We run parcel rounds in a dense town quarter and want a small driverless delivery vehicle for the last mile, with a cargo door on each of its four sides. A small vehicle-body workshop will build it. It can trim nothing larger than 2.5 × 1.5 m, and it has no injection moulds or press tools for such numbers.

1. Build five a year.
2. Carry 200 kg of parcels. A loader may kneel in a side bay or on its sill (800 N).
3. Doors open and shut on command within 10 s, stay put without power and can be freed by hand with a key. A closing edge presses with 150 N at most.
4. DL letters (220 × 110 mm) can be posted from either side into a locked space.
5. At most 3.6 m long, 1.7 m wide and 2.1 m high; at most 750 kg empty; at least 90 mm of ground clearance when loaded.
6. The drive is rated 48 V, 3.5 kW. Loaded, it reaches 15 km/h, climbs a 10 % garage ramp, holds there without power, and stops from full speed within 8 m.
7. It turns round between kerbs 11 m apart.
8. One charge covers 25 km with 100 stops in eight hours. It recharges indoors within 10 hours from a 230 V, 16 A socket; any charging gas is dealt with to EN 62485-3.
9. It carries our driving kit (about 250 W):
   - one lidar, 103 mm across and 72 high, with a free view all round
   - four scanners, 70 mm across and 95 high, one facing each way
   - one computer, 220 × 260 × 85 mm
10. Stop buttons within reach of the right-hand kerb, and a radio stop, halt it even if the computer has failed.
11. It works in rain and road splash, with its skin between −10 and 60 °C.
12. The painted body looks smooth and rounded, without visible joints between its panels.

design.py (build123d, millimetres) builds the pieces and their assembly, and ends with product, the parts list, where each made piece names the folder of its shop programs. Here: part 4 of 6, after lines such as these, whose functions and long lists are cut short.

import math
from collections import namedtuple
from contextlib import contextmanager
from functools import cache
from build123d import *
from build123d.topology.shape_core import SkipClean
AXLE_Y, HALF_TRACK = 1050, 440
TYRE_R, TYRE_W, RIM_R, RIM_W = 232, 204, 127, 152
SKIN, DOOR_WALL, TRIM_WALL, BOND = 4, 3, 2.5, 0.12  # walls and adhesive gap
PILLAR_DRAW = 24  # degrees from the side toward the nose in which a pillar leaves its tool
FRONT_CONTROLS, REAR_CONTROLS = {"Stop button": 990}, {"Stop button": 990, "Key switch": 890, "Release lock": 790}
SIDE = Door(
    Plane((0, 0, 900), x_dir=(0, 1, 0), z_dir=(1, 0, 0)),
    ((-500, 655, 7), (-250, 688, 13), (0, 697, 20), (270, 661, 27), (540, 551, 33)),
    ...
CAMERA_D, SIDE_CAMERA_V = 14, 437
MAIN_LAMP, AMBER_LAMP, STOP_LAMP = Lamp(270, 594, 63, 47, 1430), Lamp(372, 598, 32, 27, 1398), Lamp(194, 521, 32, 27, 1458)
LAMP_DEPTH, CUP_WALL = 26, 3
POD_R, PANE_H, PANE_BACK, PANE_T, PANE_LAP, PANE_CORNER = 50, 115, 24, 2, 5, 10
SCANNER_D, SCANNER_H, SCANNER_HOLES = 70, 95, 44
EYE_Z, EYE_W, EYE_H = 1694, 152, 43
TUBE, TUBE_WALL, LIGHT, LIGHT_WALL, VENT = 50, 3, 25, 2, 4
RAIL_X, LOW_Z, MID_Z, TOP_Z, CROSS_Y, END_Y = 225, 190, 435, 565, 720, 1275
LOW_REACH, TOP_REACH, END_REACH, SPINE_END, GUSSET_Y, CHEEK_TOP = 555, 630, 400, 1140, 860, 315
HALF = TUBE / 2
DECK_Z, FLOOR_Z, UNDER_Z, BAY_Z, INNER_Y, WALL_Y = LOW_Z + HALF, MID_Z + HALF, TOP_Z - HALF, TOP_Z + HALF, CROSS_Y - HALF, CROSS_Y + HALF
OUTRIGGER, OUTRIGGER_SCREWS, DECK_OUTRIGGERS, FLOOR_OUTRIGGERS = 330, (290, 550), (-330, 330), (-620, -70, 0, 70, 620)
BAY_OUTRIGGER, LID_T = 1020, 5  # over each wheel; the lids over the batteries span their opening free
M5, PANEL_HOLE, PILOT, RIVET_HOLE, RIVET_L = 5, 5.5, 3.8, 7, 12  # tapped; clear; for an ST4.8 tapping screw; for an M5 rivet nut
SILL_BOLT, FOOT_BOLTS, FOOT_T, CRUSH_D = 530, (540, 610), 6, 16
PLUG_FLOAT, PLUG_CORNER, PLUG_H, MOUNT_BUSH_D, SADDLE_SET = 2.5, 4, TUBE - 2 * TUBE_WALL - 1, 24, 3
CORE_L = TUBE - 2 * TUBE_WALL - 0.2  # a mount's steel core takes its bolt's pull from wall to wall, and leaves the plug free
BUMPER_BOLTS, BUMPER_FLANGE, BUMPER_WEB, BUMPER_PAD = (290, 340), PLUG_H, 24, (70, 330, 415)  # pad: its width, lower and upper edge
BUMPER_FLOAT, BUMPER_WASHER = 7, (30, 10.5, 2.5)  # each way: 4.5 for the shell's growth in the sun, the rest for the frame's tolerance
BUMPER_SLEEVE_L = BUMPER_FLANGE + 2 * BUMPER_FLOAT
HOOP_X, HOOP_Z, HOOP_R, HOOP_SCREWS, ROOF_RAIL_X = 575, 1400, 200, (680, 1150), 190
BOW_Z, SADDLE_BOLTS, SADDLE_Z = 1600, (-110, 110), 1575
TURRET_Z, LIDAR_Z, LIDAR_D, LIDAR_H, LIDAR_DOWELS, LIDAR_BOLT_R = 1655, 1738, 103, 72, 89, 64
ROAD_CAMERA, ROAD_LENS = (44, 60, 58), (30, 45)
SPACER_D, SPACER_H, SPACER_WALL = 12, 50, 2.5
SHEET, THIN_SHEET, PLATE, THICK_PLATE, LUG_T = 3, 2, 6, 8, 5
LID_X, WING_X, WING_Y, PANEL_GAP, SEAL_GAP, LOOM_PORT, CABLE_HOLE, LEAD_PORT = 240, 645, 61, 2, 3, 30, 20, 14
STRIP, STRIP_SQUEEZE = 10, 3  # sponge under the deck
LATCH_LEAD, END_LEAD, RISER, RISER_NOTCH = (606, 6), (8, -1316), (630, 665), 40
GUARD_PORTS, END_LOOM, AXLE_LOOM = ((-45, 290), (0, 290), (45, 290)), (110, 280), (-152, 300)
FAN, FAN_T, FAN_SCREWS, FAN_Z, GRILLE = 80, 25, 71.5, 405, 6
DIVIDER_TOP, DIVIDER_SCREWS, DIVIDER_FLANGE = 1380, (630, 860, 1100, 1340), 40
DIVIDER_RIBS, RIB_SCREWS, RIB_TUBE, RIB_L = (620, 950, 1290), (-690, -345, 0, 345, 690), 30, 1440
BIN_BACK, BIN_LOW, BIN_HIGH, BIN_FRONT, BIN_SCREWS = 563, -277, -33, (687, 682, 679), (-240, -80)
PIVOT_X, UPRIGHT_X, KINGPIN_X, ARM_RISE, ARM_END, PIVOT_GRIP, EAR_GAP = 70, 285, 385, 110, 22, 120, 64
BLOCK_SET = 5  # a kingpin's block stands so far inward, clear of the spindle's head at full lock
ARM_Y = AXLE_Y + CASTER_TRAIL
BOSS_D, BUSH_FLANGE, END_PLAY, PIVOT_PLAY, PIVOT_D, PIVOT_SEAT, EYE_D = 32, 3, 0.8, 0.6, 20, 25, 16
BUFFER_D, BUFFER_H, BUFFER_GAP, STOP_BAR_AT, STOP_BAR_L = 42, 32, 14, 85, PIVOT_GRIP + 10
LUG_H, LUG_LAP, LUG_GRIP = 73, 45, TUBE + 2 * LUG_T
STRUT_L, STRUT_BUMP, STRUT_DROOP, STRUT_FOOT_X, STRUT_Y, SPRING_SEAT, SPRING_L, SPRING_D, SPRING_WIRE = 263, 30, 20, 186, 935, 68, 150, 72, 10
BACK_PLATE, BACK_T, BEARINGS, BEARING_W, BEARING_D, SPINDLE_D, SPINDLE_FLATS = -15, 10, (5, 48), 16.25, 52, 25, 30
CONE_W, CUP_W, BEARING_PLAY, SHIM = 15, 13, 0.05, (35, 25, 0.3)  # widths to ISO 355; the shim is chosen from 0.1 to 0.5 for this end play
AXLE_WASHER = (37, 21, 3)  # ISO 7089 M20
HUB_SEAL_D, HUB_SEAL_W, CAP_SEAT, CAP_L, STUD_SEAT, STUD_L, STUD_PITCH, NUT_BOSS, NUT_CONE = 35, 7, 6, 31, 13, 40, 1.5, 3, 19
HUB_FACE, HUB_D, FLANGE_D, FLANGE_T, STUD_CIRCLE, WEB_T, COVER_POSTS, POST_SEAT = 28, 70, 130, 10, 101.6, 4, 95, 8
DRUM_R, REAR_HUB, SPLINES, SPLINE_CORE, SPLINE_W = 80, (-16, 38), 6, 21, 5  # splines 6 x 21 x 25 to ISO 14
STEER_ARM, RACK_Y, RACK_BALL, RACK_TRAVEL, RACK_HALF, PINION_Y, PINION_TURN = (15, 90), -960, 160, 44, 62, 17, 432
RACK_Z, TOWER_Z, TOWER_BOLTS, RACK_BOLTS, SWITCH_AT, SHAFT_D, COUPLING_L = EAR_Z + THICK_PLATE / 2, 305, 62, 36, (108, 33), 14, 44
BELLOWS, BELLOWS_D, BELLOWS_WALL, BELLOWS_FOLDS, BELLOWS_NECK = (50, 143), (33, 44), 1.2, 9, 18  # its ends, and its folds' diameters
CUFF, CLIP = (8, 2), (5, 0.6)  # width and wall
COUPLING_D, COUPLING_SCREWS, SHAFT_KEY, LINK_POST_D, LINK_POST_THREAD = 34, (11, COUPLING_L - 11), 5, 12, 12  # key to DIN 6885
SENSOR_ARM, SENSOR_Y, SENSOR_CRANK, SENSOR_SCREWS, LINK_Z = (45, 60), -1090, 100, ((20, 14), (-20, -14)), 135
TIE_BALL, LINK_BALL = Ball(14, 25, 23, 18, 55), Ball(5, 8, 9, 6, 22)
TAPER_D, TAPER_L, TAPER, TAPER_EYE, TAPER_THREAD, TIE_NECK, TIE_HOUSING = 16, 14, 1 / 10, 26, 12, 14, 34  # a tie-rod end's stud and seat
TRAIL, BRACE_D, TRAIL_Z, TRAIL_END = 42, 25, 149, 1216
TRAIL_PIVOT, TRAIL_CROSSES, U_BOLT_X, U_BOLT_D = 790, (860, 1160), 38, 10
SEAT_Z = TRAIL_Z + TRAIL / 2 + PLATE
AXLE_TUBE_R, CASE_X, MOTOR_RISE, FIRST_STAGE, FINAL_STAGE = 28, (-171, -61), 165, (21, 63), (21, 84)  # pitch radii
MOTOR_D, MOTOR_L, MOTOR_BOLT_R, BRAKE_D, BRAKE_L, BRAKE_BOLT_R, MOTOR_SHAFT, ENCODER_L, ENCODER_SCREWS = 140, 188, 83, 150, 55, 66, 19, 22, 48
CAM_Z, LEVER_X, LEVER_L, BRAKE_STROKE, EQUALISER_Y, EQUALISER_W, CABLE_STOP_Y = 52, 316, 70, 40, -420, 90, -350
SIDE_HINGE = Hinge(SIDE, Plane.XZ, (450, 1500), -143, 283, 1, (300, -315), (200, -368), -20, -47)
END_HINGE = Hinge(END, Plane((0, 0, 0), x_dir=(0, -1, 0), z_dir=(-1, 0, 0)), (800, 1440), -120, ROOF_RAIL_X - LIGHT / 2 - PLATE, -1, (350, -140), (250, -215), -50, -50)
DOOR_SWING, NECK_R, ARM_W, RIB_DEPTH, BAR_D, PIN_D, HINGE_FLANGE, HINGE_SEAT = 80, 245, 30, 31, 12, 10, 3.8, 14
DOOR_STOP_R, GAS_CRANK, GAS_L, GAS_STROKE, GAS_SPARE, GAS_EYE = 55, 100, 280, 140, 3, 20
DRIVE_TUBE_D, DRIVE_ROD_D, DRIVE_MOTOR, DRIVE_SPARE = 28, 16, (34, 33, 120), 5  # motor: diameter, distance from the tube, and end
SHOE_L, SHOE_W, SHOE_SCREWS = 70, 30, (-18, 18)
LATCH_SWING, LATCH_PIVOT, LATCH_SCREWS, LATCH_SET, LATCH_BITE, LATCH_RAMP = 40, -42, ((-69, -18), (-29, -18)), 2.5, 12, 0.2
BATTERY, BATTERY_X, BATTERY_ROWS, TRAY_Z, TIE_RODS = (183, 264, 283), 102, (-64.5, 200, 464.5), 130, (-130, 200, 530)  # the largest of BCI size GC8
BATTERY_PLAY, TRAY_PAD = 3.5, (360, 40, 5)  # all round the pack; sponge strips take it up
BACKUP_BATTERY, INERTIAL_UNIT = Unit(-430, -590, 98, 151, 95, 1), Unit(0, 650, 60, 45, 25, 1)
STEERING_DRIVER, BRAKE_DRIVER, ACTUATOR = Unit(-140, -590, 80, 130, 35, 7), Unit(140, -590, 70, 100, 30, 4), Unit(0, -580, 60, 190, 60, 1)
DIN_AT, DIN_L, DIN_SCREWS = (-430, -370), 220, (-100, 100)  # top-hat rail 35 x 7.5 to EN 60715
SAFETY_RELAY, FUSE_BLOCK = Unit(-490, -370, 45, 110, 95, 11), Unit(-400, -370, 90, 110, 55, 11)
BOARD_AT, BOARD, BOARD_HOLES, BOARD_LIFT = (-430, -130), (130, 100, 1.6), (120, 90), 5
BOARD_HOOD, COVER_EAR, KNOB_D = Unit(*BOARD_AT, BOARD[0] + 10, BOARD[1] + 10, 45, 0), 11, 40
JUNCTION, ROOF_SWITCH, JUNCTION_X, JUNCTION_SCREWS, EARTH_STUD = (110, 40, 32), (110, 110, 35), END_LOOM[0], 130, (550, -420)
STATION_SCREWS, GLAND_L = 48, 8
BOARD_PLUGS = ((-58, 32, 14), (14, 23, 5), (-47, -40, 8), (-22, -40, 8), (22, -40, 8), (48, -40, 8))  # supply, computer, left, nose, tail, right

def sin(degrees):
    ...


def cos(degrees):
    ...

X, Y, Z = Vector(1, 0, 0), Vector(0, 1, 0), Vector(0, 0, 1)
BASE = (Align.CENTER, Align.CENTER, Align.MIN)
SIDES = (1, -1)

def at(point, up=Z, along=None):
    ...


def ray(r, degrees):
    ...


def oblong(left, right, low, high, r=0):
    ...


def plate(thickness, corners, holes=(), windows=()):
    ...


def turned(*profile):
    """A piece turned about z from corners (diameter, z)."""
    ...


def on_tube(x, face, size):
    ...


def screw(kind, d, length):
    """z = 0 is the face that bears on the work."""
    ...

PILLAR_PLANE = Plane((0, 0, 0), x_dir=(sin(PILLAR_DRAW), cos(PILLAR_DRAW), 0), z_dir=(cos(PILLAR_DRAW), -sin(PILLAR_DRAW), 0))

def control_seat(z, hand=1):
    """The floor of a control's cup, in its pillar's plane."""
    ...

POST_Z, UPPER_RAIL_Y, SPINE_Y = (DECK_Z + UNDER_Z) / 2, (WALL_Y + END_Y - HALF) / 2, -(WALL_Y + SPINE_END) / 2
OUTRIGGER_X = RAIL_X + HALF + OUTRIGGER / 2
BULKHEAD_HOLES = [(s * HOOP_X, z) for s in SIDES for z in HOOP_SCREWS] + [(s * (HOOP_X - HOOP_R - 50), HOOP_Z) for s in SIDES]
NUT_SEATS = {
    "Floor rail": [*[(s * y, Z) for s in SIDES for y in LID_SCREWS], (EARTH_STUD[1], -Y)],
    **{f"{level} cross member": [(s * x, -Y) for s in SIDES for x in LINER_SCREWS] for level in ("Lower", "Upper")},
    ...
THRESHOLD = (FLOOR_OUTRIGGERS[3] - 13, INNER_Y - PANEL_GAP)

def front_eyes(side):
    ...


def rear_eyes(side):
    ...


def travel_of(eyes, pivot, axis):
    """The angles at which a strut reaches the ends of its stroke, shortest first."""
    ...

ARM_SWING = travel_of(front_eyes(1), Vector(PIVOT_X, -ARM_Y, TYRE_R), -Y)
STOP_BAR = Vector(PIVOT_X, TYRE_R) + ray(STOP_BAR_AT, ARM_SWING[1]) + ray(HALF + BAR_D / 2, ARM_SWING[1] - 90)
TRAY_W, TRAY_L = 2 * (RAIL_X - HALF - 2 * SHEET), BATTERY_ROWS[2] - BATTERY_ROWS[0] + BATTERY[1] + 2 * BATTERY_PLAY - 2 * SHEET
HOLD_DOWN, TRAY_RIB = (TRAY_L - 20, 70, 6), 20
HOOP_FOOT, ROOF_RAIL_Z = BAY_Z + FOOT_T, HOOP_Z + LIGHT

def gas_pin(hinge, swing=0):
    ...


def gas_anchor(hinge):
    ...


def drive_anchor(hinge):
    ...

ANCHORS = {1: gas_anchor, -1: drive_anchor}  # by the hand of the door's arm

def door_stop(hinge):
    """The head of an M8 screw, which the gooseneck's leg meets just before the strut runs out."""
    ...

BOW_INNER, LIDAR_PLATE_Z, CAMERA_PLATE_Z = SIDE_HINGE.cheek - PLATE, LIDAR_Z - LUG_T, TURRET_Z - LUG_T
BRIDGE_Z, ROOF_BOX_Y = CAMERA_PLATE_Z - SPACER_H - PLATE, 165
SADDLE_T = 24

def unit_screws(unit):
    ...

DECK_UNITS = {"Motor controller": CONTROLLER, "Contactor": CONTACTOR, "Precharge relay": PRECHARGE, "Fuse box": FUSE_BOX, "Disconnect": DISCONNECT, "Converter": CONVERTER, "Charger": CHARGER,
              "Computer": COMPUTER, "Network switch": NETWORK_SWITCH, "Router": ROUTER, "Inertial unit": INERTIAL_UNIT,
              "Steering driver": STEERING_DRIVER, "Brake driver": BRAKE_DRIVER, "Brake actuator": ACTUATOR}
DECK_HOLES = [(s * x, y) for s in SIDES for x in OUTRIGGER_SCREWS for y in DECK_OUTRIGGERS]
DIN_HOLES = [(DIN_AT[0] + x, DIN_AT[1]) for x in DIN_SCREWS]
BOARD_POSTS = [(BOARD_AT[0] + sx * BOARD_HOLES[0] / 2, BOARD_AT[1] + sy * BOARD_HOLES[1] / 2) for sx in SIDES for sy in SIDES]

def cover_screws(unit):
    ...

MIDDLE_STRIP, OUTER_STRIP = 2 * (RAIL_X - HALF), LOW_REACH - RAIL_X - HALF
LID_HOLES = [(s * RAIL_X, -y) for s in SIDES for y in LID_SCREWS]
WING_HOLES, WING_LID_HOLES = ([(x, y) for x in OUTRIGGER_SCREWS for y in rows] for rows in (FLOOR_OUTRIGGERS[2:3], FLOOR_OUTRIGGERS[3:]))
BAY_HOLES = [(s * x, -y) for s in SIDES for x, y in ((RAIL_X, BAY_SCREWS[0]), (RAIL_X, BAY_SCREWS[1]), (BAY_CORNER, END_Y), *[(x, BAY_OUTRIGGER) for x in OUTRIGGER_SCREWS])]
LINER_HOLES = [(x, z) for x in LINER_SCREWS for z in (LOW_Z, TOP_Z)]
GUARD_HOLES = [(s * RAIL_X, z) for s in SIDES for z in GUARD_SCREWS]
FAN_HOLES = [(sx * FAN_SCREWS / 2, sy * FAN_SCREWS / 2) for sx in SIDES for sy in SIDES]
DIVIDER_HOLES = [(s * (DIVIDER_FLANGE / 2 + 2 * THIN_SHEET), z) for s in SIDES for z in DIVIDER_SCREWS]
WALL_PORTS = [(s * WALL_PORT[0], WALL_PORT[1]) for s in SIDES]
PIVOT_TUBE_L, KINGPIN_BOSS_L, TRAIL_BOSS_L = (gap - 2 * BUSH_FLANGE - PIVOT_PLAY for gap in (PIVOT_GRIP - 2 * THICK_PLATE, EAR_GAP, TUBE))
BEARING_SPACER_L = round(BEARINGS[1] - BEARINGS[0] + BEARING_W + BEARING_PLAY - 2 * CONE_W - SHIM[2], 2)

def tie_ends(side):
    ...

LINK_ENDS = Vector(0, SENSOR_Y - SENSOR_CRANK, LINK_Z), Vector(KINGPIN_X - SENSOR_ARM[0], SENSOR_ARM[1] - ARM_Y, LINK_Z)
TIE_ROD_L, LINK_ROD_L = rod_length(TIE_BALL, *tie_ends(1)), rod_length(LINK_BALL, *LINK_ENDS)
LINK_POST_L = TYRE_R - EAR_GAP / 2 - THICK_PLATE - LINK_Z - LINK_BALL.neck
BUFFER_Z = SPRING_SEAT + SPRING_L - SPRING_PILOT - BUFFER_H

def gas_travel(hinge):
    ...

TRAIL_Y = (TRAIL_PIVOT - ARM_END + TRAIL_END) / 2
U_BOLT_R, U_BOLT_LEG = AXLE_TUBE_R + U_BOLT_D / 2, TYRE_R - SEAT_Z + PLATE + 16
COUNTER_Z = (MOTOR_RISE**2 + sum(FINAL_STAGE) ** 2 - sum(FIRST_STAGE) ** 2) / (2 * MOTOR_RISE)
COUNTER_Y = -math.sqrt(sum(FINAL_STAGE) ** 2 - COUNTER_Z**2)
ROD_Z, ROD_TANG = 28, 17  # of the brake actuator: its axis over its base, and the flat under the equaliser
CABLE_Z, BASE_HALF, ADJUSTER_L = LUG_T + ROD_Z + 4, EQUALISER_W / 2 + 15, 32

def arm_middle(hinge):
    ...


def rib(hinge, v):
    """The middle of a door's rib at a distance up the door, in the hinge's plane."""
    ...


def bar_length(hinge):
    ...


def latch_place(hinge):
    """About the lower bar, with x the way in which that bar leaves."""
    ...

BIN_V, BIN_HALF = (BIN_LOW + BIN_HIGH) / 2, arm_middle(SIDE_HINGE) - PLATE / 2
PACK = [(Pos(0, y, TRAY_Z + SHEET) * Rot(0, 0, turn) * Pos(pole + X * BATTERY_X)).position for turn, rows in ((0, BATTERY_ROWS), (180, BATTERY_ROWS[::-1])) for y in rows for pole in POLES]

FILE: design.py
def make_tray_pad():
    length, width, thickness = TRAY_PAD
    return plate(thickness, oblong(-length / 2, length / 2, -width / 2, width / 2))


def make_battery_bolt():
    return screw("ISO4017", 8, BATTERY[2] + 17)


def make_lamp_board():
    return plate(BOARD[2], oblong(-BOARD[0] / 2, BOARD[0] / 2, -BOARD[1] / 2, BOARD[1] / 2), [(x - BOARD_AT[0], y - BOARD_AT[1], 3.2) for x, y in BOARD_POSTS])


def flanged_box(length, width, height):
    with BuildPart() as box:
        with BuildSketch():
            RectangleRounded(JUNCTION_SCREWS + 16, JUNCTION[1], 6)
        extrude(amount=3)
        with BuildSketch():
            RectangleRounded(length, width, 6)
        extrude(amount=height)
        with GridLocations(JUNCTION_SCREWS, 0, 2, 1):
            Hole(PANEL_HOLE / 2)
    return box.part


def station(*head):
    """A box with a round head on its lid; its cable gland reaches through the floor of its cup."""
    knob = turned((0, 50), *head)
    with BuildPart() as box:
        with BuildSketch():
            RectangleRounded(68, 68, 8)
        extrude(amount=50)
        add(knob)
        with Locations((0, 0, -GLAND_L)):
            Cylinder(LEAD_PORT / 2 - 0.2, GLAND_L, align=BASE)
        with GridLocations(STATION_SCREWS, 0, 2, 1):
            Cylinder(2.5, 10, align=BASE, mode=Mode.SUBTRACT)
    return box.part


def make_stop_button():
    return station((26, 50), (26, 66), (40, 66), (40, 74), (30, 80), (0, 82))


def make_key_switch():
    return station((30, 50), (30, 58), (18, 58), (18, 66), (0, 66))


def make_charge_inlet():
    return station((48, 50), (48, 68), (52, 68), (52, 74), (0, 76))


def make_release_lock():
    """Its key frees a knob that pulls the release cables of all four latches."""
    return station((24, 50), (24, 60), (44, 62), (44, 72), (20, 74), (0, 74))


def make_scanner():
    d, h = SCANNER_D, SCANNER_H
    body = turned((0, 0), (d, 0), (d, 42), (d - 4, 44), (d - 12, h - 12), (d - 8, h - 10), (d - 8, h - 2), (d - 12, h), (0, h))
    with BuildPart() as scanner:
        add(body)
        with GridLocations(0, SCANNER_HOLES, 1, 2):
            Cylinder(2, 8, align=BASE, mode=Mode.SUBTRACT)
    return scanner.part


def make_lidar():
    d, h = LIDAR_D, LIDAR_H
    body = turned((0, 11), (6.35, 11), (6.35, 0), (d, 0), (d, 18), (d - 3, 19), (d - 3, h - 15), (d, h - 14), (d, h - 3), (d - 6, h), (0, h))
    with BuildPart() as lidar:
        add(body)
        with BuildSketch():
            with Locations((LIDAR_DOWELS / 2, 0)):
                Circle(2.02)
            with Locations((-LIDAR_DOWELS / 2, 0)):
                SlotOverall(5.5, 4.04)
        extrude(amount=6, mode=Mode.SUBTRACT)
    return lidar.part


def make_lidar_screw():
    return turned((0, 6.35), (9.5, 6.35), (9.5, 0), (6.35, 0), (6.35, -12.7), (0, -12.7))


def make_road_camera():
    """z = 0 is its foot; its lens looks along -y, level with the turret's window."""
    with BuildPart() as camera:
        Box(*ROAD_CAMERA, align=BASE)
        fillet(camera.edges().filter_by(Axis.Y), 4)
        with Locations(at((0, -ROAD_CAMERA[1] / 2, EYE_Z - TURRET_Z), -Y)):
            Cylinder(ROAD_LENS[0] / 2, ROAD_LENS[1], align=BASE)
        Cylinder(6.35 / 2, 11, align=BASE, mode=Mode.SUBTRACT)
    return camera.part


def make_antenna():
    return turned((0, 0), (90, 0), (90, 10), (70, 24), (0, 28))


CAMERA_L = 30


def make_camera():
    """z = 0 is its lens."""
    return turned((0, -0.5), (CAMERA_D - 4, -1), (CAMERA_D - 3, 0), (CAMERA_D, 0), (CAMERA_D, -CAMERA_L), (0, -CAMERA_L))


# ================================================================ assembly, in the order of building
PLACES, BODIES, JOINS, BENCHES = {}, {"frame": []}, [], [[]]
JOINTS, LOOPS, COUPLES, STOPS, SPRINGS, BENDS, DRIVES = [], [], [], [], [], [], []
HALVES = (Location(), Rot(0, 0, 180))  # front and rear, or left and right
HANDS = {1: "left", -1: "right"}
ALONG = "comes with the piece before it"


def xyz(vector):
    return [round(value, 4) + 0 for value in Vector(vector)]


def spot(place, point=(0, 0, 0)):
    return (place * Pos(point)).position


def way(place, direction):
    return spot(place, direction) - place.position


def step(copy, out):
    moves = {"path": [xyz(move) for move in out]} if isinstance(out, list) else {"from": xyz(out.normalized()), "travel": round(out.length)}
    BENCHES[-1].append({"put": [copy], **moves})


def fit(name, place, body="frame", out=400, **joins):
    """Adds a copy. out: the way back out of its place, as a move, a list of moves, or a distance along its own z."""
    PLACES.setdefault(name, []).append(place)
    copy = f"{name}-{len(PLACES[name])}"
    BODIES.setdefault(body, []).append(copy)
    JOINS.extend([copy, other, kind] for kind, others in joins.items() for other in others)
    if out is ALONG:
        BENCHES[-1][-1]["put"].append(copy)
    else:
        step(copy, way(place, Z * out) if isinstance(out, int) else out)
    return copy


def screws(name, place, points, body="frame", out=60):
    """Screws or nuts side by side, on the plane z = 0 of a place."""
    return [fit(name, place * Pos(point), body, ALONG if k else out) for k, point in enumerate(points)]


def through(bolt, lock, middle, axis, grip, body="frame", then=()):
    fit(bolt, at(middle + axis * grip / 2, axis), body, [axis * (grip + 30), *then])
    fit(lock, at(middle - axis * grip / 2, -axis), body, [-axis * 30, *then])


@contextmanager
def aside(name, out):
    """What is built on a bench first, and then goes in as one."""
    BENCHES.append([])
    yield
    done = BENCHES.pop()
    BENCHES[-1].append({"group": name, "steps": done})
    step(f"@{name}", out)


def joint(name, kind, on, point, axis, span=None, **more):
    """The body that a joint moves has the joint's name."""
    JOINTS.append({"name": name, "type": kind, "on": on, "moves": name, "at": xyz(point), "axis": xyz(axis), **({"range": span} if span else {}), **more})


def loop(first, second, point, axis=None):
    LOOPS.append({"between": [first, second], "at": xyz(point), **({"axis": xyz(axis)} if axis else {"type": "ball"})})


def circle(r, count, start=0):
    return [ray(r, start + 360 * k / count) for k in range(count)]


def lengthwise(x, y, z, along=Y):
    return at((x, y, z), Z, along)


def lugs(eye, foot, across, to, body="frame"):
    for s in SIDES:
        fit("Strut lug", at(eye + across * s * HALF, across * s, (across * s).cross(foot)), body, -foot * 100, weld=[to])


def boss(name, middle, axis, length, to, body):
    return fit(name, at(middle - axis * length / 2, axis), body, 150, weld=[to])


def bushes(core, middle, axis, length, seat, body, fork):
    """Two bushes are pressed into a boss, and the fork's sleeve is slid through them."""
    for s in SIDES:
        fit("Pivot bush", at(middle + axis * s * (length / 2 + BUSH_FLANGE), -axis * s), body, -40, press=[seat])
    fit(core, at(middle - axis * (length / 2 + BUSH_FLANGE + PIVOT_PLAY / 2), axis), fork, 130)


def rivet_nuts(tubes, body="frame"):
    """Set after coating."""
    for tube in tubes:
        name, count = tube.rsplit("-", 1)
        for x, face in NUT_SEATS.get(name, ()):
            seat = PLACES[name][int(count) - 1] * on_tube(x, face, LIGHT if name in ("Outrigger", "Hoop") else TUBE)
            fit("Rivet nut", seat * Pos(0, 0, -RIVET_L), body, 30, crimp=[tube])


def grommets(name, place, points, panel):
    for point in points:
        fit(name, place * Pos(point), out=30, snap=[panel])


def weld_frame():
    lower = [fit("Lower cross member", half * Pos(0, -CROSS_Y, LOW_Z)) for half in HALVES]
    rails = [fit("Main rail", half * lengthwise(RAIL_X, 0, LOW_Z), weld=lower) for half in HALVES]
    tray = fit("Battery tray", Pos(0, BATTERY_ROWS[1], TRAY_Z), weld=rails)
    fit("Tray rib", lengthwise(0, BATTERY_ROWS[1], TRAY_Z + SHEET + TRAY_RIB / 2), weld=[tray])
    for half, rail in zip(HALVES, rails):
        for y in DECK_OUTRIGGERS:
            fit("Outrigger", half * Pos(OUTRIGGER_X, y, DECK_Z - LIGHT / 2), weld=[rail])
    posts = [[fit("Post", half * at((s * RAIL_X, -CROSS_Y, POST_Z), -Y, Z), out=Z * 400, weld=[cross]) for s in SIDES] for half, cross in zip(HALVES, lower)]
    for side, post in zip(SIDES, posts[1][::-1]):
        for x in (side * RAIL_X + HALF, side * RAIL_X - HALF - LUG_T):
            fit("Pivot cheek", Plane.YZ.offset(x).location, out=Y * 200, weld=[post, lower[1]])
    spine = fit("Spine", lengthwise(0, SPINE_Y, LOW_Z), weld=[lower[0]])
    fit("Steering shelf", Pos(0, RACK_Y, DECK_Z), weld=[spine])
    tower = fit("Post", at((0, -ARM_Y, POST_Z), -Y, Z), out=Z * 400, weld=[spine])
    plates = [fit("Pivot plate", Plane.XZ.offset(ARM_Y + y).location, out=Z * 400, weld=[spine]) for y in (-PIVOT_GRIP / 2, PIVOT_GRIP / 2 - THICK_PLATE)]
    for side in SIDES:
        fit("Stop bar", at((side * STOP_BAR.X, STOP_BAR_L / 2 - ARM_Y, STOP_BAR.Y), -Y), weld=plates)
    for k, half in enumerate(HALVES):
        rail = fit("Floor rail", half * lengthwise(RAIL_X, 0, MID_Z), weld=[posts[k][0], posts[1 - k][1]])
        outriggers = [fit("Outrigger", half * Pos(OUTRIGGER_X, y, FLOOR_Z - LIGHT / 2), weld=[rail]) for y in FLOOR_OUTRIGGERS]
        for end, pair in zip(SIDES, (outriggers[3:], outriggers[:2])):
            fit("Threshold rail", half * lengthwise(OUTRIGGER_X + (OUTRIGGER + LIGHT) / 2, end * sum(THRESHOLD) / 2, FLOOR_Z - LIGHT / 2), weld=pair)
        fit("Side latch bracket", half * SIDE_HINGE.plane.offset(LIGHT / 2).location, out=Z * 200, weld=[outriggers[2]])
    upper = []
    for half, pair in zip(HALVES, posts):
        fit("Strut member", half * Pos(0, -CROSS_Y, FLOOR_Z + HALF - 5), weld=pair)  # closes the floor's end
        cross = fit("Upper cross member", half * Pos(0, -CROSS_Y, TOP_Z), weld=pair)
        for side in SIDES:
            fit("Crush tube", half * Pos(side * FOOT_BOLTS[0], -CROSS_Y, TOP_Z - HALF), out=100, weld=[cross])
        upper.append([fit("Upper rail", half * lengthwise(s * RAIL_X, -UPPER_RAIL_Y, TOP_Z, -Y), weld=[cross]) for s in SIDES])
        end = fit("End member", half * Pos(0, -END_Y, TOP_Z), weld=upper[-1])
        for side, rail in zip(SIDES, upper[-1]):
            fit("Outrigger", half * at((side * OUTRIGGER_X, -BAY_OUTRIGGER, BAY_Z - LIGHT / 2), Z, X * side), weld=[rail])
            for x in BUMPER_BOLTS:
                fit("Crush tube", half * at((side * x, HALF - END_Y, TOP_Z), -Y), out=100, weld=[end])
        fit("End latch bracket", half * END_HINGE.plane.offset(LIGHT / 2).location, out=Z * 200, weld=[end])
    member = fit("Strut member", Pos(0, -ARM_Y, TOP_Z), weld=[tower, *upper[0]])
    for side, rail, post in zip(SIDES, upper[1][::-1], posts[1][::-1]):
        fit("Gusset", Plane.YZ.offset(side * (RAIL_X + HALF + LUG_T / 2) - LUG_T / 2).location, out=X * side * 500, weld=[post, rail])
        lugs(front_eyes(side)[1], Z, Y, member)
        lugs(rear_eyes(side)[1], Z, X, rail)
    rivet_nuts([copy for copy in BODIES["frame"] if copy != tower])


def fit_liners():
    for half, liner in zip(HALVES, ("Front liner", "Rear liner")):
        wall, rear = half * Plane.XZ.offset(WALL_Y).location, half is HALVES[1]
        guard = fit("Rear guard" if rear else "Splash guard", wall, out=[way(wall, Z * 85), -Z * 600 if rear else X * 900])
        screws("Frame screw", wall * Pos(0, 0, SHEET), GUARD_HOLES)
        grommets("Cable grommet", wall, GUARD_PORTS, guard)
        grommets("Loom grommet", wall, [END_LOOM, AXLE_LOOM][: 1 + rear], guard)
        if rear:
            fit("Fan", wall * at(Y * FAN_Z, -Z, X), out=100)
            screws("Sheet screw", wall * Pos(0, FAN_Z, SHEET), FAN_HOLES)
        for side, place in zip(SIDES, (wall, wall * at(Z * SHEET, -Z, -X))):
            panel = fit(liner, place, out=way(wall, X * side * 500))
            fit("Liner seal", place, out=way(wall, X * side * 100), glue=[panel])
            screws("Frame screw", wall * Pos(0, 0, SHEET), [(side * x, z) for x, z in LINER_HOLES])
        box = half * at((JUNCTION_X, -END_Y - HALF, TOP_Z), -Y, X)
        fit("Junction box", box, out=100)
        screws("Frame screw", box * Pos(0, 0, 3), [(s * JUNCTION_SCREWS / 2, 0) for s in SIDES])


def pin_strut(eyes, across, arm):
    through("Strut pin", "Pivot nut", eyes[0], across, LUG_GRIP, arm)
    through("Strut pin", "Pivot nut", eyes[1], -across, LUG_GRIP)


def fit_strut(name, eyes, across, arm, out):
    (foot, top), body, ram = eyes, f"{name} damper", f"{name} damper rod"
    up = (top - foot).normalized()
    place = at(foot, up, across.cross(up))
    pair = [fit("Damper", place, body, out), fit("Damper rod", place, ram, ALONG)]
    spring = fit("Coil spring", place * Pos(0, 0, SPRING_SEAT), body, ALONG)
    BENDS.append([fit("Bump rubber", place * Pos(0, 0, BUFFER_Z), ram, ALONG), pair[0]])
    for eye, fork in ((foot, arm), (top, "frame")):
        fit("Eye sleeve", at(eye - across * HALF, across), fork, ALONG)
    joint(ram, "hinge", "frame", top, across)
    joint(body, "slide", ram, foot, up, [-STRUT_DROOP, STRUT_BUMP])
    loop(body, arm, foot, across)
    SPRINGS.append({"copy": spring, "from": [body, xyz(foot + up * SPRING_SEAT)], "to": [ram, xyz(foot + up * (SPRING_SEAT + SPRING_L))]})


def wheel_place(side, end):
    return at((side * HALF_TRACK, end * AXLE_Y, TYRE_R), X * side, Y)


STUDS = circle(STUD_CIRCLE / 2, 4, 45)


def press_studs(place, face, hub, wheel):
    for point in STUDS:
        fit("Wheel stud", place * at(point + Z * (face - FLANGE_T), -Z), wheel, 60, press=[hub])


def fit_front_arms(side):
    arm, upper, upright = (f"{HANDS[side]} {part}" for part in ("arm", "upper arm", "upright"))
    pivot, outer, kingpin = (Vector(side * x, -ARM_Y, TYRE_R) for x in (PIVOT_X, UPRIGHT_X, KINGPIN_X))
    eyes, rise = front_eyes(side), Z * ARM_RISE

    def pivots(web, level, body):
        return boss("Pivot tube", pivot + level, Y, PIVOT_TUBE_L, web, body), boss("Kingpin boss", outer + level, Y, KINGPIN_BOSS_L, web, body)

    def bushed(seats, level, body):
        bushes("Arm sleeve", pivot + level, Y, PIVOT_TUBE_L, seats[0], body, "frame")
        bushes("Kingpin sleeve", outer + level, Y, KINGPIN_BOSS_L, seats[1], body, upright)

    with aside(arm, X * side * 600):
        tube = fit("Swing arm", at((pivot + outer) / 2, Z, X * side), arm)
        seats = pivots(tube, Z * 0, arm)
        lugs(eyes[0], -Z, Y, tube, arm)
        bushed(seats, Z * 0, arm)
    through("Arm pivot", "Pivot nut", pivot, -Y, PIVOT_GRIP)
    joint(arm, "hinge", "frame", pivot, -Y * side, sorted(ARM_SWING))
    with aside(upper, X * side * 600):
        web = fit("Upper arm", at(pivot + rise - Z * THICK_PLATE / 2, Z, X * side), upper)
        bushed(pivots(web, rise, upper), rise, upper)
        fit_strut(f"{HANDS[side]} front", eyes, Y, arm, (eyes[1] - eyes[0]))
    through("Arm pivot", "Pivot nut", pivot + rise, -Y, PIVOT_GRIP)
    pin_strut(eyes, Y, arm)
    with aside(upright, X * side * 300):
        block = fit("Kingpin block", lengthwise(*(kingpin - X * side * BLOCK_SET), Y * side), upright)
        seat = boss("Kingpin boss", kingpin, Z, KINGPIN_BOSS_L, block, upright)
        for s in SIDES:
            middle = outer + Y * s * (EAR_GAP + THICK_PLATE) / 2
            fit("Upright plate", at(middle + Y * side * THICK_PLATE / 2, -Y * side, X * side), upright, Y * s * 100, weld=[block])
        bushes("Kingpin sleeve", kingpin, Z, KINGPIN_BOSS_L, seat, upright, f"{HANDS[side]} kingpin")
    for point in (outer, outer + rise):
        through("Kingpin", "Pivot nut", point, -Y, EAR_GAP + 2 * THICK_PLATE, upright)
    joint(upper, "hinge", "frame", pivot + rise, -Y * side)
    joint(upright, "hinge", arm, outer, -Y * side)
    loop(upper, upright, outer + rise, Y)


def fit_front_corner(side):
    fit_front_arms(side)
    upright, knuckle, wheel = (f"{HANDS[side]} {part}" for part in ("upright", "kingpin", "front wheel"))
    kingpin, hub, outside = Vector(side * KINGPIN_X, -ARM_Y, TYRE_R), wheel_place(side, -1), BEARINGS[1] + BEARING_W
    with aside(knuckle, X * side * 300):
        back = fit("Knuckle plate", hub * Pos(0, 0, BACK_PLATE), knuckle)
        for name, level in (("Lower ear", -1), ("Steering arm", 1)):
            middle = kingpin + Z * level * (EAR_GAP + THICK_PLATE) / 2
            ear = fit(name, at(middle - Z * side * THICK_PLATE / 2, Z * side, X * side), knuckle, Z * level * 100, weld=[back])
        fit("Taper eye", at(tie_ends(side)[1] + Z * (TIE_BALL.neck + TAPER_L), -Z), knuckle, -40, weld=[ear])
        fit("Spindle", hub, knuckle, -200, press=[back])
        if side > 0:
            fit("Link post", Pos(LINK_ENDS[1] + Z * LINK_BALL.neck), knuckle, -100)
            fit("Bracket screw", Pos(LINK_ENDS[1] + Z * (LINK_BALL.neck + LINK_POST_L + THICK_PLATE)), knuckle, [Z * 30, -X * 200])
    through("Kingpin", "Pivot nut", kingpin, Z, EAR_GAP + 2 * THICK_PLATE, knuckle)
    joint(knuckle, "hinge", upright, kingpin, Z)
    fit("Thrust ring", hub * Pos(0, 0, BACK_PLATE + BACK_T), knuckle, 120)
    with aside(wheel, X * side * 200):
        body = fit("Front hub", hub, wheel)
        press_studs(hub, HUB_FACE, body, wheel)
        for k, seat in enumerate((hub * Pos(0, 0, BEARINGS[0]), hub * at(Z * outside, -Z))):
            fit("Bearing outer ring", seat, wheel, -60, press=[body])
            fit("Bearing inner ring", seat * Pos(0, 0, -k * BEARING_PLAY), knuckle, ALONG)
            if not k:
                fit("Hub seal", seat * Pos(0, 0, -HUB_SEAL_W - 1), wheel, -30, press=[body])
                fit("Bearing spacer", seat * Pos(0, 0, CONE_W), knuckle, 80)
                fit("Bearing shim", seat * Pos(0, 0, CONE_W + BEARING_SPACER_L), knuckle, 80)
    fit("Axle washer", hub * Pos(0, 0, outside + BEARING_PLAY), knuckle, 60)
    fit("Axle nut", hub * Pos(0, 0, outside + BEARING_PLAY + AXLE_WASHER[2]), knuckle, 60)
    fit("Hub cap", hub * Pos(0, 0, outside + 1), wheel, 60, press=[body])
    joint(wheel, "hinge", knuckle, hub.position, X)


def fit_link(name, kind, ball, ends, length, bodies, out):
    """A threaded rod with a locked ball joint at each end; the studs point up."""
    along = (ends[1] - ends[0]).normalized()
    with aside(name, out):
        fit(f"{kind} rod", at((ends[0] + ends[1] - along * length) / 2, along), name)
        for end, inward, body, hand in zip(ends, (along, -along), bodies, (kind, "Left-hand tie" if ball is TIE_BALL else kind)):
            fit(f"{hand} lock nut", at(end + inward * ball.shank, inward), name, -60)
            fit(f"{hand} socket", at(end, Z, inward), name, -inward * 60)
            stud = fit(f"{hand} stud", Pos(end), body, ALONG)
            if ball is TIE_BALL:
                fit(f"{hand} boot", Pos(end), body, ALONG, press=[stud])
    joint(name, "ball", bodies[0], ends[0], Z)
    loop(name, bodies[1], ends[1])


RIDE_HEIGHT = {"left arm": 0, "right arm": 0}


def fit_steering():
    middle, tower, under = Pos(0, RACK_Y, RACK_Z), Pos(0, RACK_Y + PINION_Y, TOWER_Z), at((0, RACK_Y, DECK_Z), -Z, -X)
    housing, rack, pinion = fit("Rack housing", middle), fit("Rack", middle, "rack", ALONG), fit("Pinion", tower, "pinion", ALONG)
    for side in SIDES:
        cuffs = [middle * at(X * side * x, X * side) for x in BELLOWS]
        bellows = fit("Bellows", cuffs[0], out=ALONG)
        fit("Large clip", cuffs[0] * Pos(0, 0, 1.5), out=ALONG)
        fit("Small clip", cuffs[1] * Pos(0, 0, -1.5 - CLIP[0]), "rack", ALONG)
        SPRINGS.append({"copy": bellows, "from": ["frame", xyz(cuffs[0].position)], "to": ["rack", xyz(cuffs[1].position)]})
    screws("Flange screw", under, [(s * RACK_BOLTS, 0) for s in SIDES])
    for side in SIDES:
        fit("Limit switch", Pos(side * SWITCH_AT[0], RACK_Y + SWITCH_AT[1], DECK_Z + PLATE))
        screws("Bracket screw", under, [(-side * SWITCH_AT[0], SWITCH_AT[1] + y) for y in (0, 14)])
    collar = tower * Pos(0, 0, (SPACER_H - COUPLING_L) / 2)
    fit("Steering coupling", collar, "pinion")
    corners, flange = circle(TOWER_BOLTS / 2**0.5, 4, 45), tower * Pos(0, 0, SPACER_H)
    screws("Spacer", tower, corners, out=400)
    motor = [fit("Steering motor", flange), fit("Steering shaft", flange * at((0, 0, 0), -Z, X), "pinion", ALONG)]
    screws("Steering motor screw", flange * Pos(0, 0, 8), corners, out=300)
    screws("Set screw", collar * at(X * COUPLING_D / 2, X, Z), [(z, 0) for z in COUPLING_SCREWS], "pinion")
    joint("rack", "slide", "frame", middle.position, X, [-RACK_TRAVEL, RACK_TRAVEL], after=RIDE_HEIGHT)
    joint("pinion", "hinge", "frame", tower.position, Z)
    COUPLES.append({"follows": "pinion", "drive": "rack", "ratio": PINION_TURN / RACK_TRAVEL, "between": [pinion, rack], "unit": True})
    STOPS.extend({"joint": "rack", "at": s * RACK_TRAVEL, "between": [rack, housing]} for s in SIDES)
    DRIVES.append({"joint": "rack", "by": motor, "rated": 4000, "peak": 4000, "speed": 36})  # 250 W, 3000 rpm, 50:1; the driver limits the force
    for side in SIDES:
        bodies = "rack", f"{HANDS[side]} kingpin"
        fit_link(f"{HANDS[side]} tie rod", "Tie", TIE_BALL, tie_ends(side), TIE_ROD_L, bodies, -Z * 200)
        for end, body in zip(tie_ends(side), bodies):
            fit("Pivot nut", Pos(end + Z * (TIE_BALL.neck + TAPER_L)), body, 40)
    sensor = at((0, SENSOR_Y, LOW_Z - HALF), -Z, -Y)
    fit("Angle sensor", sensor, out=100)
    fit("Sensor crank", sensor, "sensor crank", ALONG)
    joint("sensor crank", "hinge", "frame", sensor.position, Z)
    screws("Frame screw", sensor * Pos(0, 0, 3), SENSOR_SCREWS)
    fit_link("sensor link", "Link", LINK_BALL, LINK_ENDS, LINK_ROD_L, ("sensor crank", "left kingpin"), -Z * 100)


MOTOR_AT = at((CASE_X[1], AXLE_Y, TYRE_R + MOTOR_RISE), X, -Y)
LEVER_SWING = math.degrees(BRAKE_STROKE / LEVER_L)

def fit_transaxle(axle):
    middle = Pos(0, AXLE_Y, TYRE_R)
    shafts = {"differential": (0, 0), "countershaft": (COUNTER_Y, COUNTER_Z), "motor": (0, MOTOR_RISE)}
    fit("Axle case", middle, axle)
    gears = []
    for name, (body, (y, z)) in zip(("Differential", "Countershaft", "Input pinion"), shafts.items()):
        place = middle * at((CASE_X[0], y, z), X, -Y)
        gears.append(fit(name, place, body, ALONG))
        joint(body, "hinge", axle, place.position, X)
    for k, (small, large) in enumerate((FINAL_STAGE, FIRST_STAGE)):
        COUPLES.append({"follows": list(shafts)[k + 1], "drive": list(shafts)[k], "ratio": -large / small, "between": [gears[k + 1], gears[k]], "unit": True})
    for side, hand in HANDS.items():
        wheel, brake, cam = f"{hand} rear wheel", f"{hand} brake", at((side * LEVER_X, AXLE_Y, TYRE_R + CAM_Z), X * side, Z)
        shaft = fit(f"{hand.title()} half shaft", wheel_place(side, 1), wheel, ALONG)
        fit(f"{hand.title()} brake plate", middle, axle, ALONG)
        fit("Brake lever", cam, brake, ALONG)
        joint(wheel, "hinge", axle, wheel_place(side, 1).position, X)
        joint(brake, "hinge", axle, cam.position, X)
        COUPLES.append({"follows": wheel, "drive": "differential", "ratio": 1, "between": [shaft, gears[0]], "unit": True})  # in a bend the wheels part
        COUPLES.append({"follows": brake, "drive": "brake actuator", "ratio": LEVER_SWING / BRAKE_STROKE, "cable": True})  # the equaliser shares the stroke
    for x in (side * RAIL_X + k * U_BOLT_X for side in SIDES for k in SIDES):
        fit("U bolt", middle * Pos(x, 0, 0), axle, 120)
        screws("Lock nut", at((x, AXLE_Y, SEAT_Z - PLATE), -Z, X), [(0, s * U_BOLT_R) for s in SIDES], axle)
    motor = [fit("Traction motor", MOTOR_AT, axle, 100), fit("Motor rotor", MOTOR_AT, "motor", ALONG)]
    screws("Flange screw", MOTOR_AT * Pos(0, 0, 10), circle(MOTOR_BOLT_R, 4, 45), axle, 250)
    brake = MOTOR_AT * Pos(0, 0, MOTOR_L)
    fit("Parking brake", brake, axle, 100)
    fit("Brake disc", brake, "motor", ALONG)
    screws("Long screw", brake * Pos(0, 0, BRAKE_L), circle(BRAKE_BOLT_R, 3, 60), axle, 100)
    fit("Motor encoder", brake * Pos(0, 0, BRAKE_L), axle, 60)
    screws("Encoder screw", brake * Pos(0, 0, BRAKE_L + ENCODER_L), circle(ENCODER_SCREWS / 2, 2), axle)
    DRIVES.append({"joint": "differential", "by": motor, "rated": 145, "peak": 400, "speed": 1320, "brake": True})  # 3.5 kW at 2640 rpm, 12:1
    for side, hand in HANDS.items():
        wheel, hub = f"{hand} rear wheel", wheel_place(side, 1)
        with aside(wheel, X * side * 200):
            press_studs(hub, HUB_FACE - WEB_T, fit("Rear hub", hub, wheel), wheel)
        fit("Axle washer", hub * Pos(0, 0, REAR_HUB[1]), wheel, 60)
        fit("Axle nut", hub * Pos(0, 0, REAR_HUB[1] + AXLE_WASHER[2]), wheel, 60)
        fit("Brake drum", hub, wheel, 150)


def fit_rear_axle():
    axle, pivots = "rear axle", [Vector(side * RAIL_X, TRAIL_PIVOT, TRAIL_Z) for side in SIDES]
    joint(axle, "hinge", "frame", (0, TRAIL_PIVOT, TRAIL_Z), X, sorted(travel_of(rear_eyes(1), pivots[0], X)))
    with aside(axle, Y * 700):
        arms = [fit("Trailing arm", lengthwise(side * RAIL_X, TRAIL_Y, TRAIL_Z), axle) for side in SIDES]
        for y in TRAIL_CROSSES:
            fit("Trailing brace", Pos(0, y, TRAIL_Z), axle, X * 600, weld=arms)
        seats = [boss("Trailing boss", pivot, X, TRAIL_BOSS_L, arm, axle) for pivot, arm in zip(pivots, arms)]
        for side, arm in zip(SIDES, arms):
            lugs(rear_eyes(side)[0], -Z, X, fit("Axle seat", Pos(side * RAIL_X, AXLE_Y, SEAT_Z - PLATE), axle, weld=[arm]), axle)
        for pivot, seat in zip(pivots, seats):
            bushes("Trailing sleeve", pivot, X, TRAIL_BOSS_L, seat, axle, "frame")
        fit_transaxle(axle)
    for side, pivot in zip(SIDES, pivots):
        through("Trailing pivot", "Pivot nut", pivot, X * side, LUG_GRIP)
        fit_strut(f"{HANDS[side]} rear", rear_eyes(side), X * side, axle, [-Y * 45, X * side * 500])
        pin_strut(rear_eyes(side), X * side, axle)


DECK_TOP = DECK_Z + SHEET


def on_deck(unit):
    return Pos(unit.x, unit.y, DECK_TOP + (LUG_T if unit is ACTUATOR else 0))


def fit_deck():
    top, under, level = Pos(0, 0, DECK_TOP), at(Z * DECK_Z, -Z, -X), DECK_Z + STRIP_SQUEEZE - STRIP
    for k, half in enumerate(HALVES):
        fit("Middle strip", Pos(0, BATTERY_ROWS[1], level) * half * Pos(0, TRAY_L / 2 + 2 * SHEET, 0), out=60, glue=["Battery tray-1"])
        for name, x in (("Middle strip", 0), *[("Outer strip", s * (LOW_REACH - OUTER_STRIP / 2)) for s in SIDES]):
            fit(name, half * Pos(x, -INNER_Y, level), out=way(half, Y * 30), glue=[f"Lower cross member-{k + 1}"])
    with aside("deck", [Z * 15, X * 1400]):
        deck = fit("Equipment deck", Pos(0, 0, DECK_Z))
        for k, point in enumerate(BOARD_POSTS):
            fit("Standoff", Pos(*point, DECK_Z), out=ALONG if k else -30, press=[deck])
        fit("Lamp board", top * Pos(*BOARD_AT, BOARD_LIFT), out=100)
        screws("Board screw", top * Pos(0, 0, BOARD_LIFT + BOARD[2]), BOARD_POSTS)
        with aside("board hood", Z * 100):
            hood = fit("Board hood", on_deck(BOARD_HOOD))
            grommets("Lead grommet", on_deck(BOARD_HOOD), [(x, y, BOARD_HOOD.h) for x, y, _ in BOARD_PLUGS], hood)
        fit("Backup battery", on_deck(BACKUP_BATTERY), out=150)
        fit("Backup cradle", on_deck(BACKUP_BATTERY), out=150)
        for unit in (BOARD_HOOD, BACKUP_BATTERY):
            screws("Sheet screw", on_deck(unit) * Pos(0, 0, SHEET), cover_screws(unit))
        rail = fit("DIN rail", top * Pos(DIN_AT), out=100)
        screws("Sheet screw", top * Pos(0, 0, 1), DIN_HOLES)
        for name, unit in (("Safety relay", SAFETY_RELAY), ("Fuse block", FUSE_BLOCK)):
            fit(name, on_deck(unit), out=X * 300, clamp=[rail])
        through("Frame screw", "Earth nut", Vector(*EARTH_STUD, DECK_Z + SHEET / 2), -Z, SHEET)
        fit("Brake base", top, out=100)
        for name, unit in DECK_UNITS.items():
            case = fit(name, on_deck(unit), out=150)
        pin = top * Pos(0, EQUALISER_Y, LUG_T + ROD_Z)
        ram = fit("Actuator rod", pin, "brake actuator", ALONG)
        for unit in DECK_UNITS.values():
            screws("Frame screw" if unit is ACTUATOR else "Panel screw", under, [(-unit.x - x, unit.y + y) for x, y in unit_screws(unit)])
        fit("Equaliser", pin * Pos(0, 0, 1), "equaliser", 100)
        fit("Hinge pin", pin * Pos(0, 0, 10), "brake actuator", 60)
        for side, hand in HANDS.items():
            flange = top * at((side * EQUALISER_W / 2, CABLE_STOP_Y, CABLE_Z), Y)
            with aside(f"{hand} adjuster", Y * 60):
                fit("Cable adjuster", flange * Pos(0, 0, ADJUSTER_L - 12))
                fit("Adjuster nut", flange * Pos(0, 0, LUG_T), out=-40)
            fit("Adjuster nut", flange * at((0, 0, 0), -Z), out=20)
    screws("Frame screw", top, DECK_HOLES)
    for half in HALVES:
        fit("Deck seal", half * Pos(0, 0, DECK_Z), out=way(half, X * 100), glue=[deck])
        fit("Frame screw", half * at((RAIL_X + HALF, EARTH_STUD[1], MID_Z), X), out=30)  # takes the frame's earth lead
    joint("brake actuator", "slide", "frame", pin.position, -Y, [0, BRAKE_STROKE])
    joint("equaliser", "hinge", "brake actuator", pin.position, Z, [-10, 10], holds_by="load")
    DRIVES.append({"joint": "brake actuator", "by": [case, ram], "rated": 1200, "peak": 1500, "speed": 130})
    for half in HALVES:
        walls = [at((TRAY_W / 2 + SHEET, s * TRAY_L / 4, 0), -X, Y) for s in SIDES] + [at((0, TRAY_L / 2 + SHEET, 0), -Y, X)]
        for wall in walls:
            fit("Tray pad", Pos(0, BATTERY_ROWS[1], TRAY_Z + TRAY_PAD[1]) * half * wall, out=[Z * 600], glue=["Battery tray-1"])
    cells = [fit("Battery", Pos(0, y, TRAY_Z + SHEET) * half * Pos(BATTERY_X, 0, 0), out=600) for half, rows in zip(HALVES, (BATTERY_ROWS, BATTERY_ROWS[::-1])) for y in rows]
    fit("Terminal fuse", at(PACK[0], Z, -Y), out=60, clamp=cells[:1])
    for k, pole in enumerate(PACK[1:], 1):
        other = pole - Y if k == len(PACK) - 1 else PACK[k + (1 if k % 2 else -1)]
        fit("Pole boot", at(pole, Z, other - pole), out=60, press=[cells[k // 2]])
    lid = TRAY_Z + SHEET + BATTERY[2] - 12
    fit("Hold down", Pos(0, BATTERY_ROWS[1], lid))
    for y in TIE_RODS:
        through("Battery bolt", "Small lock nut", Vector(0, y, (TRAY_Z + lid + HOLD_DOWN[2]) / 2), -Z, lid + HOLD_DOWN[2] - TRAY_Z)


def fit_floors():
    for half in HALVES:
        floor, bay = half * Pos(0, 0, FLOOR_Z), half * Pos(0, 0, BAY_Z)
        for name, place, holes, lead, out in (("Service lid", floor, LID_HOLES, (), 400), ("Floor wing", floor, WING_HOLES, [LATCH_LEAD], 400),
                                              ("Bay floor", bay, BAY_HOLES, [END_LEAD], [way(half, Z * 200 - Y * 160), Z * 400])):
            panel = fit(name, place, out=out)
            screws("Frame screw", place * Pos(0, 0, LID_T if name == "Service lid" else SHEET), holes)
            grommets("Cable grommet", place, lead, panel)
        for side, place in zip(SIDES, (bay, bay * at(Z * SHEET, -Z, -X))):
            fit("Bay seal", place, out=way(half, X * side * 100), glue=[panel])
        for end, place in zip(SIDES, (floor, floor * at(Z * SHEET, -Z, X))):
            with aside(f"wing lid {len(PLACES.get('Wing lid', ())) + 1}", [Z * 15, way(half, X * 600)]):
                lid = fit("Wing lid", place)
                fit("Edge trim", place, out=way(half, X * 60), press=[lid])
            screws("Frame screw", floor * Pos(0, 0, SHEET), [(x, end * y) for x, y in WING_LID_HOLES])


def stack_seat(hinge, half, point, hand, height=0):
    """A place across a door's hinge, so far off the face of its fixed plate."""
    return half * hinge.plane.location * at(point + Z * hand * (hinge.cheek + hinge.stack * height), Z * hand * hinge.stack)


def fit_cage():
    for half in HALVES:
        for side, hand in HANDS.items():
            for part, x, z in (("sill", SILL_BOLT, LOW_Z), ("pillar", FOOT_BOLTS[1], TOP_Z)):
                name = f"{hand.title()} {part} mount"
                with aside(f"{name} {len(PLACES.get(name, ())) + 1}".lower(), way(half, X * side * 150)):
                    plug = fit(name, half)
                    fit("Mount bush", half * Pos(side * x, -CROSS_Y, z - PLUG_H / 2), out=60, press=[plug])
                    fit("Mount core", half * Pos(side * x, -CROSS_Y, z - CORE_L / 2), out=ALONG)
            name, seats = f"{hand.title()} bumper bracket", [half * at((side * x, -END_Y - HALF, TOP_Z), -Y) for x in BUMPER_BOLTS]
            with aside(f"{name} {len(PLACES.get(name, ())) + 1}".lower(), way(half, -Y * 200)):
                bracket = fit(name, half)
                for seat in seats:
                    fit("Bumper bush", seat * Pos(0, 0, BUMPER_FLOAT), out=60, press=[bracket])
            for seat in seats:
                reach = BUMPER_SLEEVE_L + BUMPER_WASHER[2]
                fit("Bumper sleeve", seat, out=80)
                fit("Bumper washer", seat * Pos(0, 0, BUMPER_SLEEVE_L), out=30)
                through("Bumper bolt", "Lock nut", spot(seat, Z * (reach - TUBE) / 2), way(half, -Y), TUBE + reach)
            through("Body bolt", "Lock nut", spot(half, (side * SILL_BOLT, -CROSS_Y, LOW_Z)), -Z, TUBE, then=[way(half, Y * 60), way(half, X * side * 400)])
    with aside("cage", Z * 1300):
        hoops = [fit("Hoop", half * Plane.XZ.offset(CROSS_Y).location) for half in HALVES]
        for half, hoop in zip(HALVES, hoops):
            for side in SIDES:
                fit("Hoop foot", half * Pos(side * HOOP_X, -CROSS_Y, BAY_Z), out=-100, weld=[hoop])
        rails = [fit("Roof rail", lengthwise(side * ROOF_RAIL_X, 0, ROOF_RAIL_Z), weld=hoops) for side in SIDES]
        for k, half in enumerate(HALVES):
            for hand, z, rail in zip(SIDES, (END_HINGE.cheek, -END_HINGE.cheek - PLATE), rails if k else rails[::-1]):
                cheek = fit("Hinge cheek", half * END_HINGE.plane.offset(z).location, out=Z * 300, weld=[rail])
                fit("Strut spacer", stack_seat(END_HINGE, half, ANCHORS[hand](END_HINGE), hand), out=30, weld=[cheek])
        bows = [fit("Roof bow", half * Plane.XZ.offset(BOW_INNER).location, out=Z * 300, weld=rails) for half in HALVES]
        for k, half in enumerate(HALVES):
            for hand, bow in zip(SIDES, bows[::-1] if k else bows):
                fit("Strut spacer", stack_seat(SIDE_HINGE, half, ANCHORS[hand](SIDE_HINGE), hand), out=30, weld=[bow])
        bridge = fit("Sensor bridge", Pos(0, 0, BRIDGE_Z), weld=bows)
        rivet_nuts(hoops)
        for end, name in zip(SIDES, ("Roof switch", "Door driver")):
            box = at((0, end * ROOF_BOX_Y, BRIDGE_Z), -Z, Y)
            fit(name, box)
            screws("Panel screw", box * Pos(0, 0, 3), [(s * JUNCTION_SCREWS / 2, 0) for s in SIDES])
        fit("Antenna", Pos(0, ROOF_BOX_Y, BRIDGE_Z + PLATE), out=100, glue=[bridge])  # it sees the sky through the plastic roof
        for half in HALVES:
            wall = half * Plane.XZ.offset(CROSS_Y + LIGHT / 2).location
            panel = fit("Bulkhead", wall, out=[way(wall, Z * 60), -Z * 1000])
            grommets("Wall grommet", wall, WALL_PORTS, panel)
            screws("Frame screw", wall * Pos(0, 0, THIN_SHEET), BULKHEAD_HOLES)
            fit("Roof saddle", half, out=Z * 200)
            for x in SADDLE_BOLTS:
                through("Saddle bolt", "Small lock nut", spot(half, (x, -BOW_INNER - (PLATE + SADDLE_T) / 2, SADDLE_Z)), way(half, -Y), PLATE + SADDLE_T)
        with aside("divider", -Z * 1200):
            fit("Divider", Plane.YZ.location)
            for z in DIVIDER_RIBS:
                fit("Divider rib", at((-RIB_TUBE / 2, 0, z), X, Y), out=-100)
                screws("Sheet screw", Plane.YZ.offset(THIN_SHEET).location, [(y, z) for y in RIB_SCREWS])
        for end in SIDES:
            for x, z in DIVIDER_HOLES[: len(DIVIDER_SCREWS)]:
                through("Frame screw", "Panel nut", Vector(x, end * (CROSS_Y + LIGHT / 2), z), Y * end, 2 * THIN_SHEET)
    for half in HALVES:
        for x in (side * x for side in SIDES for x in FOOT_BOLTS):
            through("Body bolt", "Lock nut", spot(half, (x, -CROSS_Y, TOP_Z + FOOT_T / 2)), Z, TUBE + FOOT_T, then=[way(half, Y * 60), way(half, X * x)])


DOORS = {"front door": (END_HINGE, 0), "rear door": (END_HINGE, 1), "left door": (SIDE_HINGE, 0), "right door": (SIDE_HINGE, 1)}
SHOES, ACTUATORS = {}, {}


def locked(name, place, shoulder, body="frame"):
    """A screw in a tapped plate, with a jam nut behind."""
    copy = fit(name, place, body, shoulder + 20)
    fit("Jam nut", place * at(-Z * (shoulder + PLATE), -Z), body, 20)
    return copy


def fit_mail_bin(door, half):
    """The hatch's frame is bedded in elastic adhesive."""
    back, plane = half * SIDE.plane.location * Pos(0, BIN_V, BIN_BACK), half * SIDE_HINGE.plane.location
    box = fit("Mail bin", back, door, -300)
    fit("Bin hatch", back * Pos(0, 0, -BOND), door, -60, glue=[box])
    for hand in SIDES:
        screws("Sheet screw", plane * at(Z * hand * (BIN_HALF + PLATE), Z * hand, X), [(p.X, hand * p.Y) for p in (rib(SIDE_HINGE, v) for v in BIN_SCREWS)], door)


def hang_door_frame(name, hinge, k):
    kind, plane, pivot = "Side" if hinge is SIDE_HINGE else "End", HALVES[k] * hinge.plane.location, Vector(hinge.pivot)
    middle, across, lock = arm_middle(hinge), way(plane, Z), name.replace("door", "latch")

    def stacked(point, hand, height):
        return stack_seat(hinge, HALVES[k], point, hand, height)

    with aside(f"{name} frame", way(plane, X * 900)):
        arms = [fit(f"{kind} door arm", plane * Pos(0, 0, hand * middle - PLATE / 2), name, hand * 400) for hand in SIDES]
        for v in hinge.bars:
            striker = fit(f"{kind} door bar", plane * Pos(rib(hinge, v) - Z * bar_length(hinge) / 2), name, 700, weld=arms)
        SHOES[name] = []
        for (hand, word), arm in zip(HANDS.items(), arms):
            # One hinge locates the door; the other's bush is turned round, and floats on a longer pin to take up the weldments' tolerance.
            outward = stacked(pivot, hand, 2 * HINGE_FLANGE + PLATE - 0.1) * at((0, 0, 0), -Z)
            fit("Hinge bush", outward if hand > 0 else stacked(pivot, hand, 0.1), name, -30, press=[arm])
            for level, v in zip(("upper", "lower"), hinge.shoes):
                SHOES[name].append(fit(f"{kind} {level} {word} shoe", plane, name, -hand * 60))
                face = plane * at(Z * hand * (middle + PLATE / 2), Z * hand, X)
                screws("Shoe screw", face, [(p.X, hand * p.Y) for p in (rib(hinge, v + s) for s in SHOE_SCREWS)], name)
        if hinge is SIDE_HINGE:
            fit_mail_bin(name, HALVES[k])
    for hand, hinge_pin in zip(SIDES, ("Floating pin", "Hinge pin")):
        locked(hinge_pin, stacked(pivot, hand, SHOULDERS[hinge_pin][1]), SHOULDERS[hinge_pin][1])
        stop = locked("Stop screw", stacked(door_stop(hinge), hand, 0), 0)
    pin, layer = gas_pin(hinge), HINGE_FLANGE + PLATE

    def line(anchor, hand):
        """Both eyes of a strut or actuator, and its way out."""
        eyes = [stacked(point, hand, layer + GAS_EYE / 2).position for point in (anchor, pin)]
        along = (eyes[1] - eyes[0]).normalized()
        if hinge is END_HINGE:
            return eyes, along, [across * -hand * 8, -Z * 90, -along * 330, across * hand * 800]
        return eyes, along, [across * hand * 40, *([-Z * 250, way(plane, X * 900)] if hand > 0 else [Z * 500])]

    (low, high), along, out = line(gas_anchor(hinge), 1)  # the rod points down, so that the oil wets its seal and damps its end
    tube, ram, place = f"{name} strut", f"{name} strut rod", at(high, -along, across.cross(along))
    fit(f"{kind} gas cylinder", place, tube, out)
    fit(f"{kind} gas rod", place, ram, ALONG)
    locked("Anchor pin", stacked(gas_anchor(hinge), 1, 30), 30)
    locked("Rod pin", stacked(pin, 1, layer + GAS_EYE), GAS_EYE, name)
    joint(ram, "hinge", "frame", low, across)
    joint(tube, "slide", ram, low, along, [gas_travel(hinge) + GAS_SPARE - GAS_STROKE, gas_travel(hinge) + GAS_SPARE])
    loop(tube, name, high, across)
    (low, high), along, out = line(drive_anchor(hinge), -1)
    tube, ram, place = f"{name} actuator", f"{name} ram", at(low, along, across.cross(along))
    drive = [fit("Door actuator", place, tube, out), fit("Door ram", place, ram, ALONG)]
    locked("Anchor pin", stacked(drive_anchor(hinge), -1, 30), 30)
    locked("Rod pin", stacked(pin, -1, layer + GAS_EYE), GAS_EYE, name)
    joint(tube, "hinge", "frame", low, across)
    joint(ram, "slide", tube, low, along, [-DRIVE_SPARE, GAS_STROKE - DRIVE_SPARE])
    loop(ram, name, high, across)
    ACTUATORS[name] = place
    seat = plane * latch_place(hinge)
    latch = [fit("Latch", seat, out=[way(seat, Y * 3.5), way(seat, Vector(LATCH_RAMP, 1) * 45), way(seat, X * 400)]), fit("Latch claw", seat, lock, ALONG)]
    screws("Bracket screw", seat * Pos(0, 0, LIGHT / 2 + LUG_T), LATCH_SCREWS)
    joint(lock, "hinge", "frame", spot(seat, X * LATCH_PIVOT), across, [0, LATCH_SWING])
    DRIVES.append({"joint": lock, "by": latch, "rated": 1, "peak": 2, "speed": 200})
    joint(name, "hinge", "frame", spot(plane, pivot), across, [0, DOOR_SWING], after={lock: LATCH_SWING})  # both stops act
    DRIVES.append({"joint": name, "by": drive, "rated": 72, "peak": 90, "speed": 12})  # 1000 N on an arm of 73 to 100; its driver stops it at 100 N on the door's edge
    STOPS.extend([{"joint": name, "at": 0, "between": [striker, latch[0]]}, {"joint": name, "at": DOOR_SWING, "between": [arms[-1], stop]}])


def fit_lamps(nose, housing, skin, lamps, hand):
    """The housing is bonded behind its skin; each lamp goes in from outside, onto a nut."""
    fit(housing, nose, out=-150, glue=[skin])
    for name, lamp in lamps.items():
        seat = nose * Pos(hand * lamp.x, lamp.z, lamp.face - LAMP_DEPTH)
        fit(name, seat, out=150)
        fit("Lamp nut", seat * at(-Z * CUP_WALL, -Z), out=40)


def fit_pod(name, place, skins):
    with aside(f"{name} {len(PLACES.get(name, ())) + 1}".lower(), way(place, X * 200)):
        fairing = fit(name, place)
        fit("Scanner", place * Pos(0, 0, PANE_LAP), out=way(place, X * 150))
        screws("Scanner screw", place * at(-Z * 2, -Z, X), circle(SCANNER_HOLES / 2, 2, 90))
        fit("Scanner window", place, out=way(place, X * 150), glue=[fairing])  # bedded in silicone that peels off
    JOINS.extend([fairing, skin, "glue"] for skin in skins)


LAMP_NAMES = ({"Headlamp": MAIN_LAMP, "Indicator": AMBER_LAMP}, {"Tail lamp": MAIN_LAMP, "Indicator": AMBER_LAMP, "Stop lamp": STOP_LAMP})
RIGHT_PILLAR_PLANE = Plane((0, 0, 0), x_dir=(sin(PILLAR_DRAW), -cos(PILLAR_DRAW), 0), z_dir=(-cos(PILLAR_DRAW), -sin(PILLAR_DRAW), 0))


# Each half's left and right pillar; after the half turn, the rear's left one stands on the vehicle's right.
PILLARS = (("Left pillar", "Front switch pillar"), ("Rear switch pillar", "Right pillar"))
CONTROLS = {"Front switch pillar": FRONT_CONTROLS, "Rear switch pillar": REAR_CONTROLS}
GLANDS = {}


def fit_control(k, control, seat):
    fit(control, seat, out=150)
    screws("Panel screw", seat * at(-Z * CUP_WALL, -Z, X), circle(STATION_SCREWS / 2, 2))
    GLANDS[k, control] = seat * Pos(0, 0, -GLAND_L)


def bond_pillar(name, k, hand):
    """It gets its straps and controls on the bench."""
    half, word = HALVES[k], HANDS[hand].title()
    plane = half * (PILLAR_PLANE if hand > 0 else RIGHT_PILLAR_PLANE).location
    with aside(name.lower(), way(plane, Z * 400)):
        pillar = fit(name, plane, glue=[f"{word} pillar mount-{k + 1}"])
        straps = {seam: fit(f"{word} {seam} strap", half, out=way(plane, -Z * 100), glue=[pillar]) for seam in ("sill", "bumper", "end", "side")}
        if name in CONTROLS:
            fit(name.replace("pillar", "housing"), plane, out=-150, glue=[pillar])
            for control, z in CONTROLS[name].items():
                fit_control(k, control, plane * Pos(control_seat(z, hand)))
    return {"pillar": pillar, **straps}
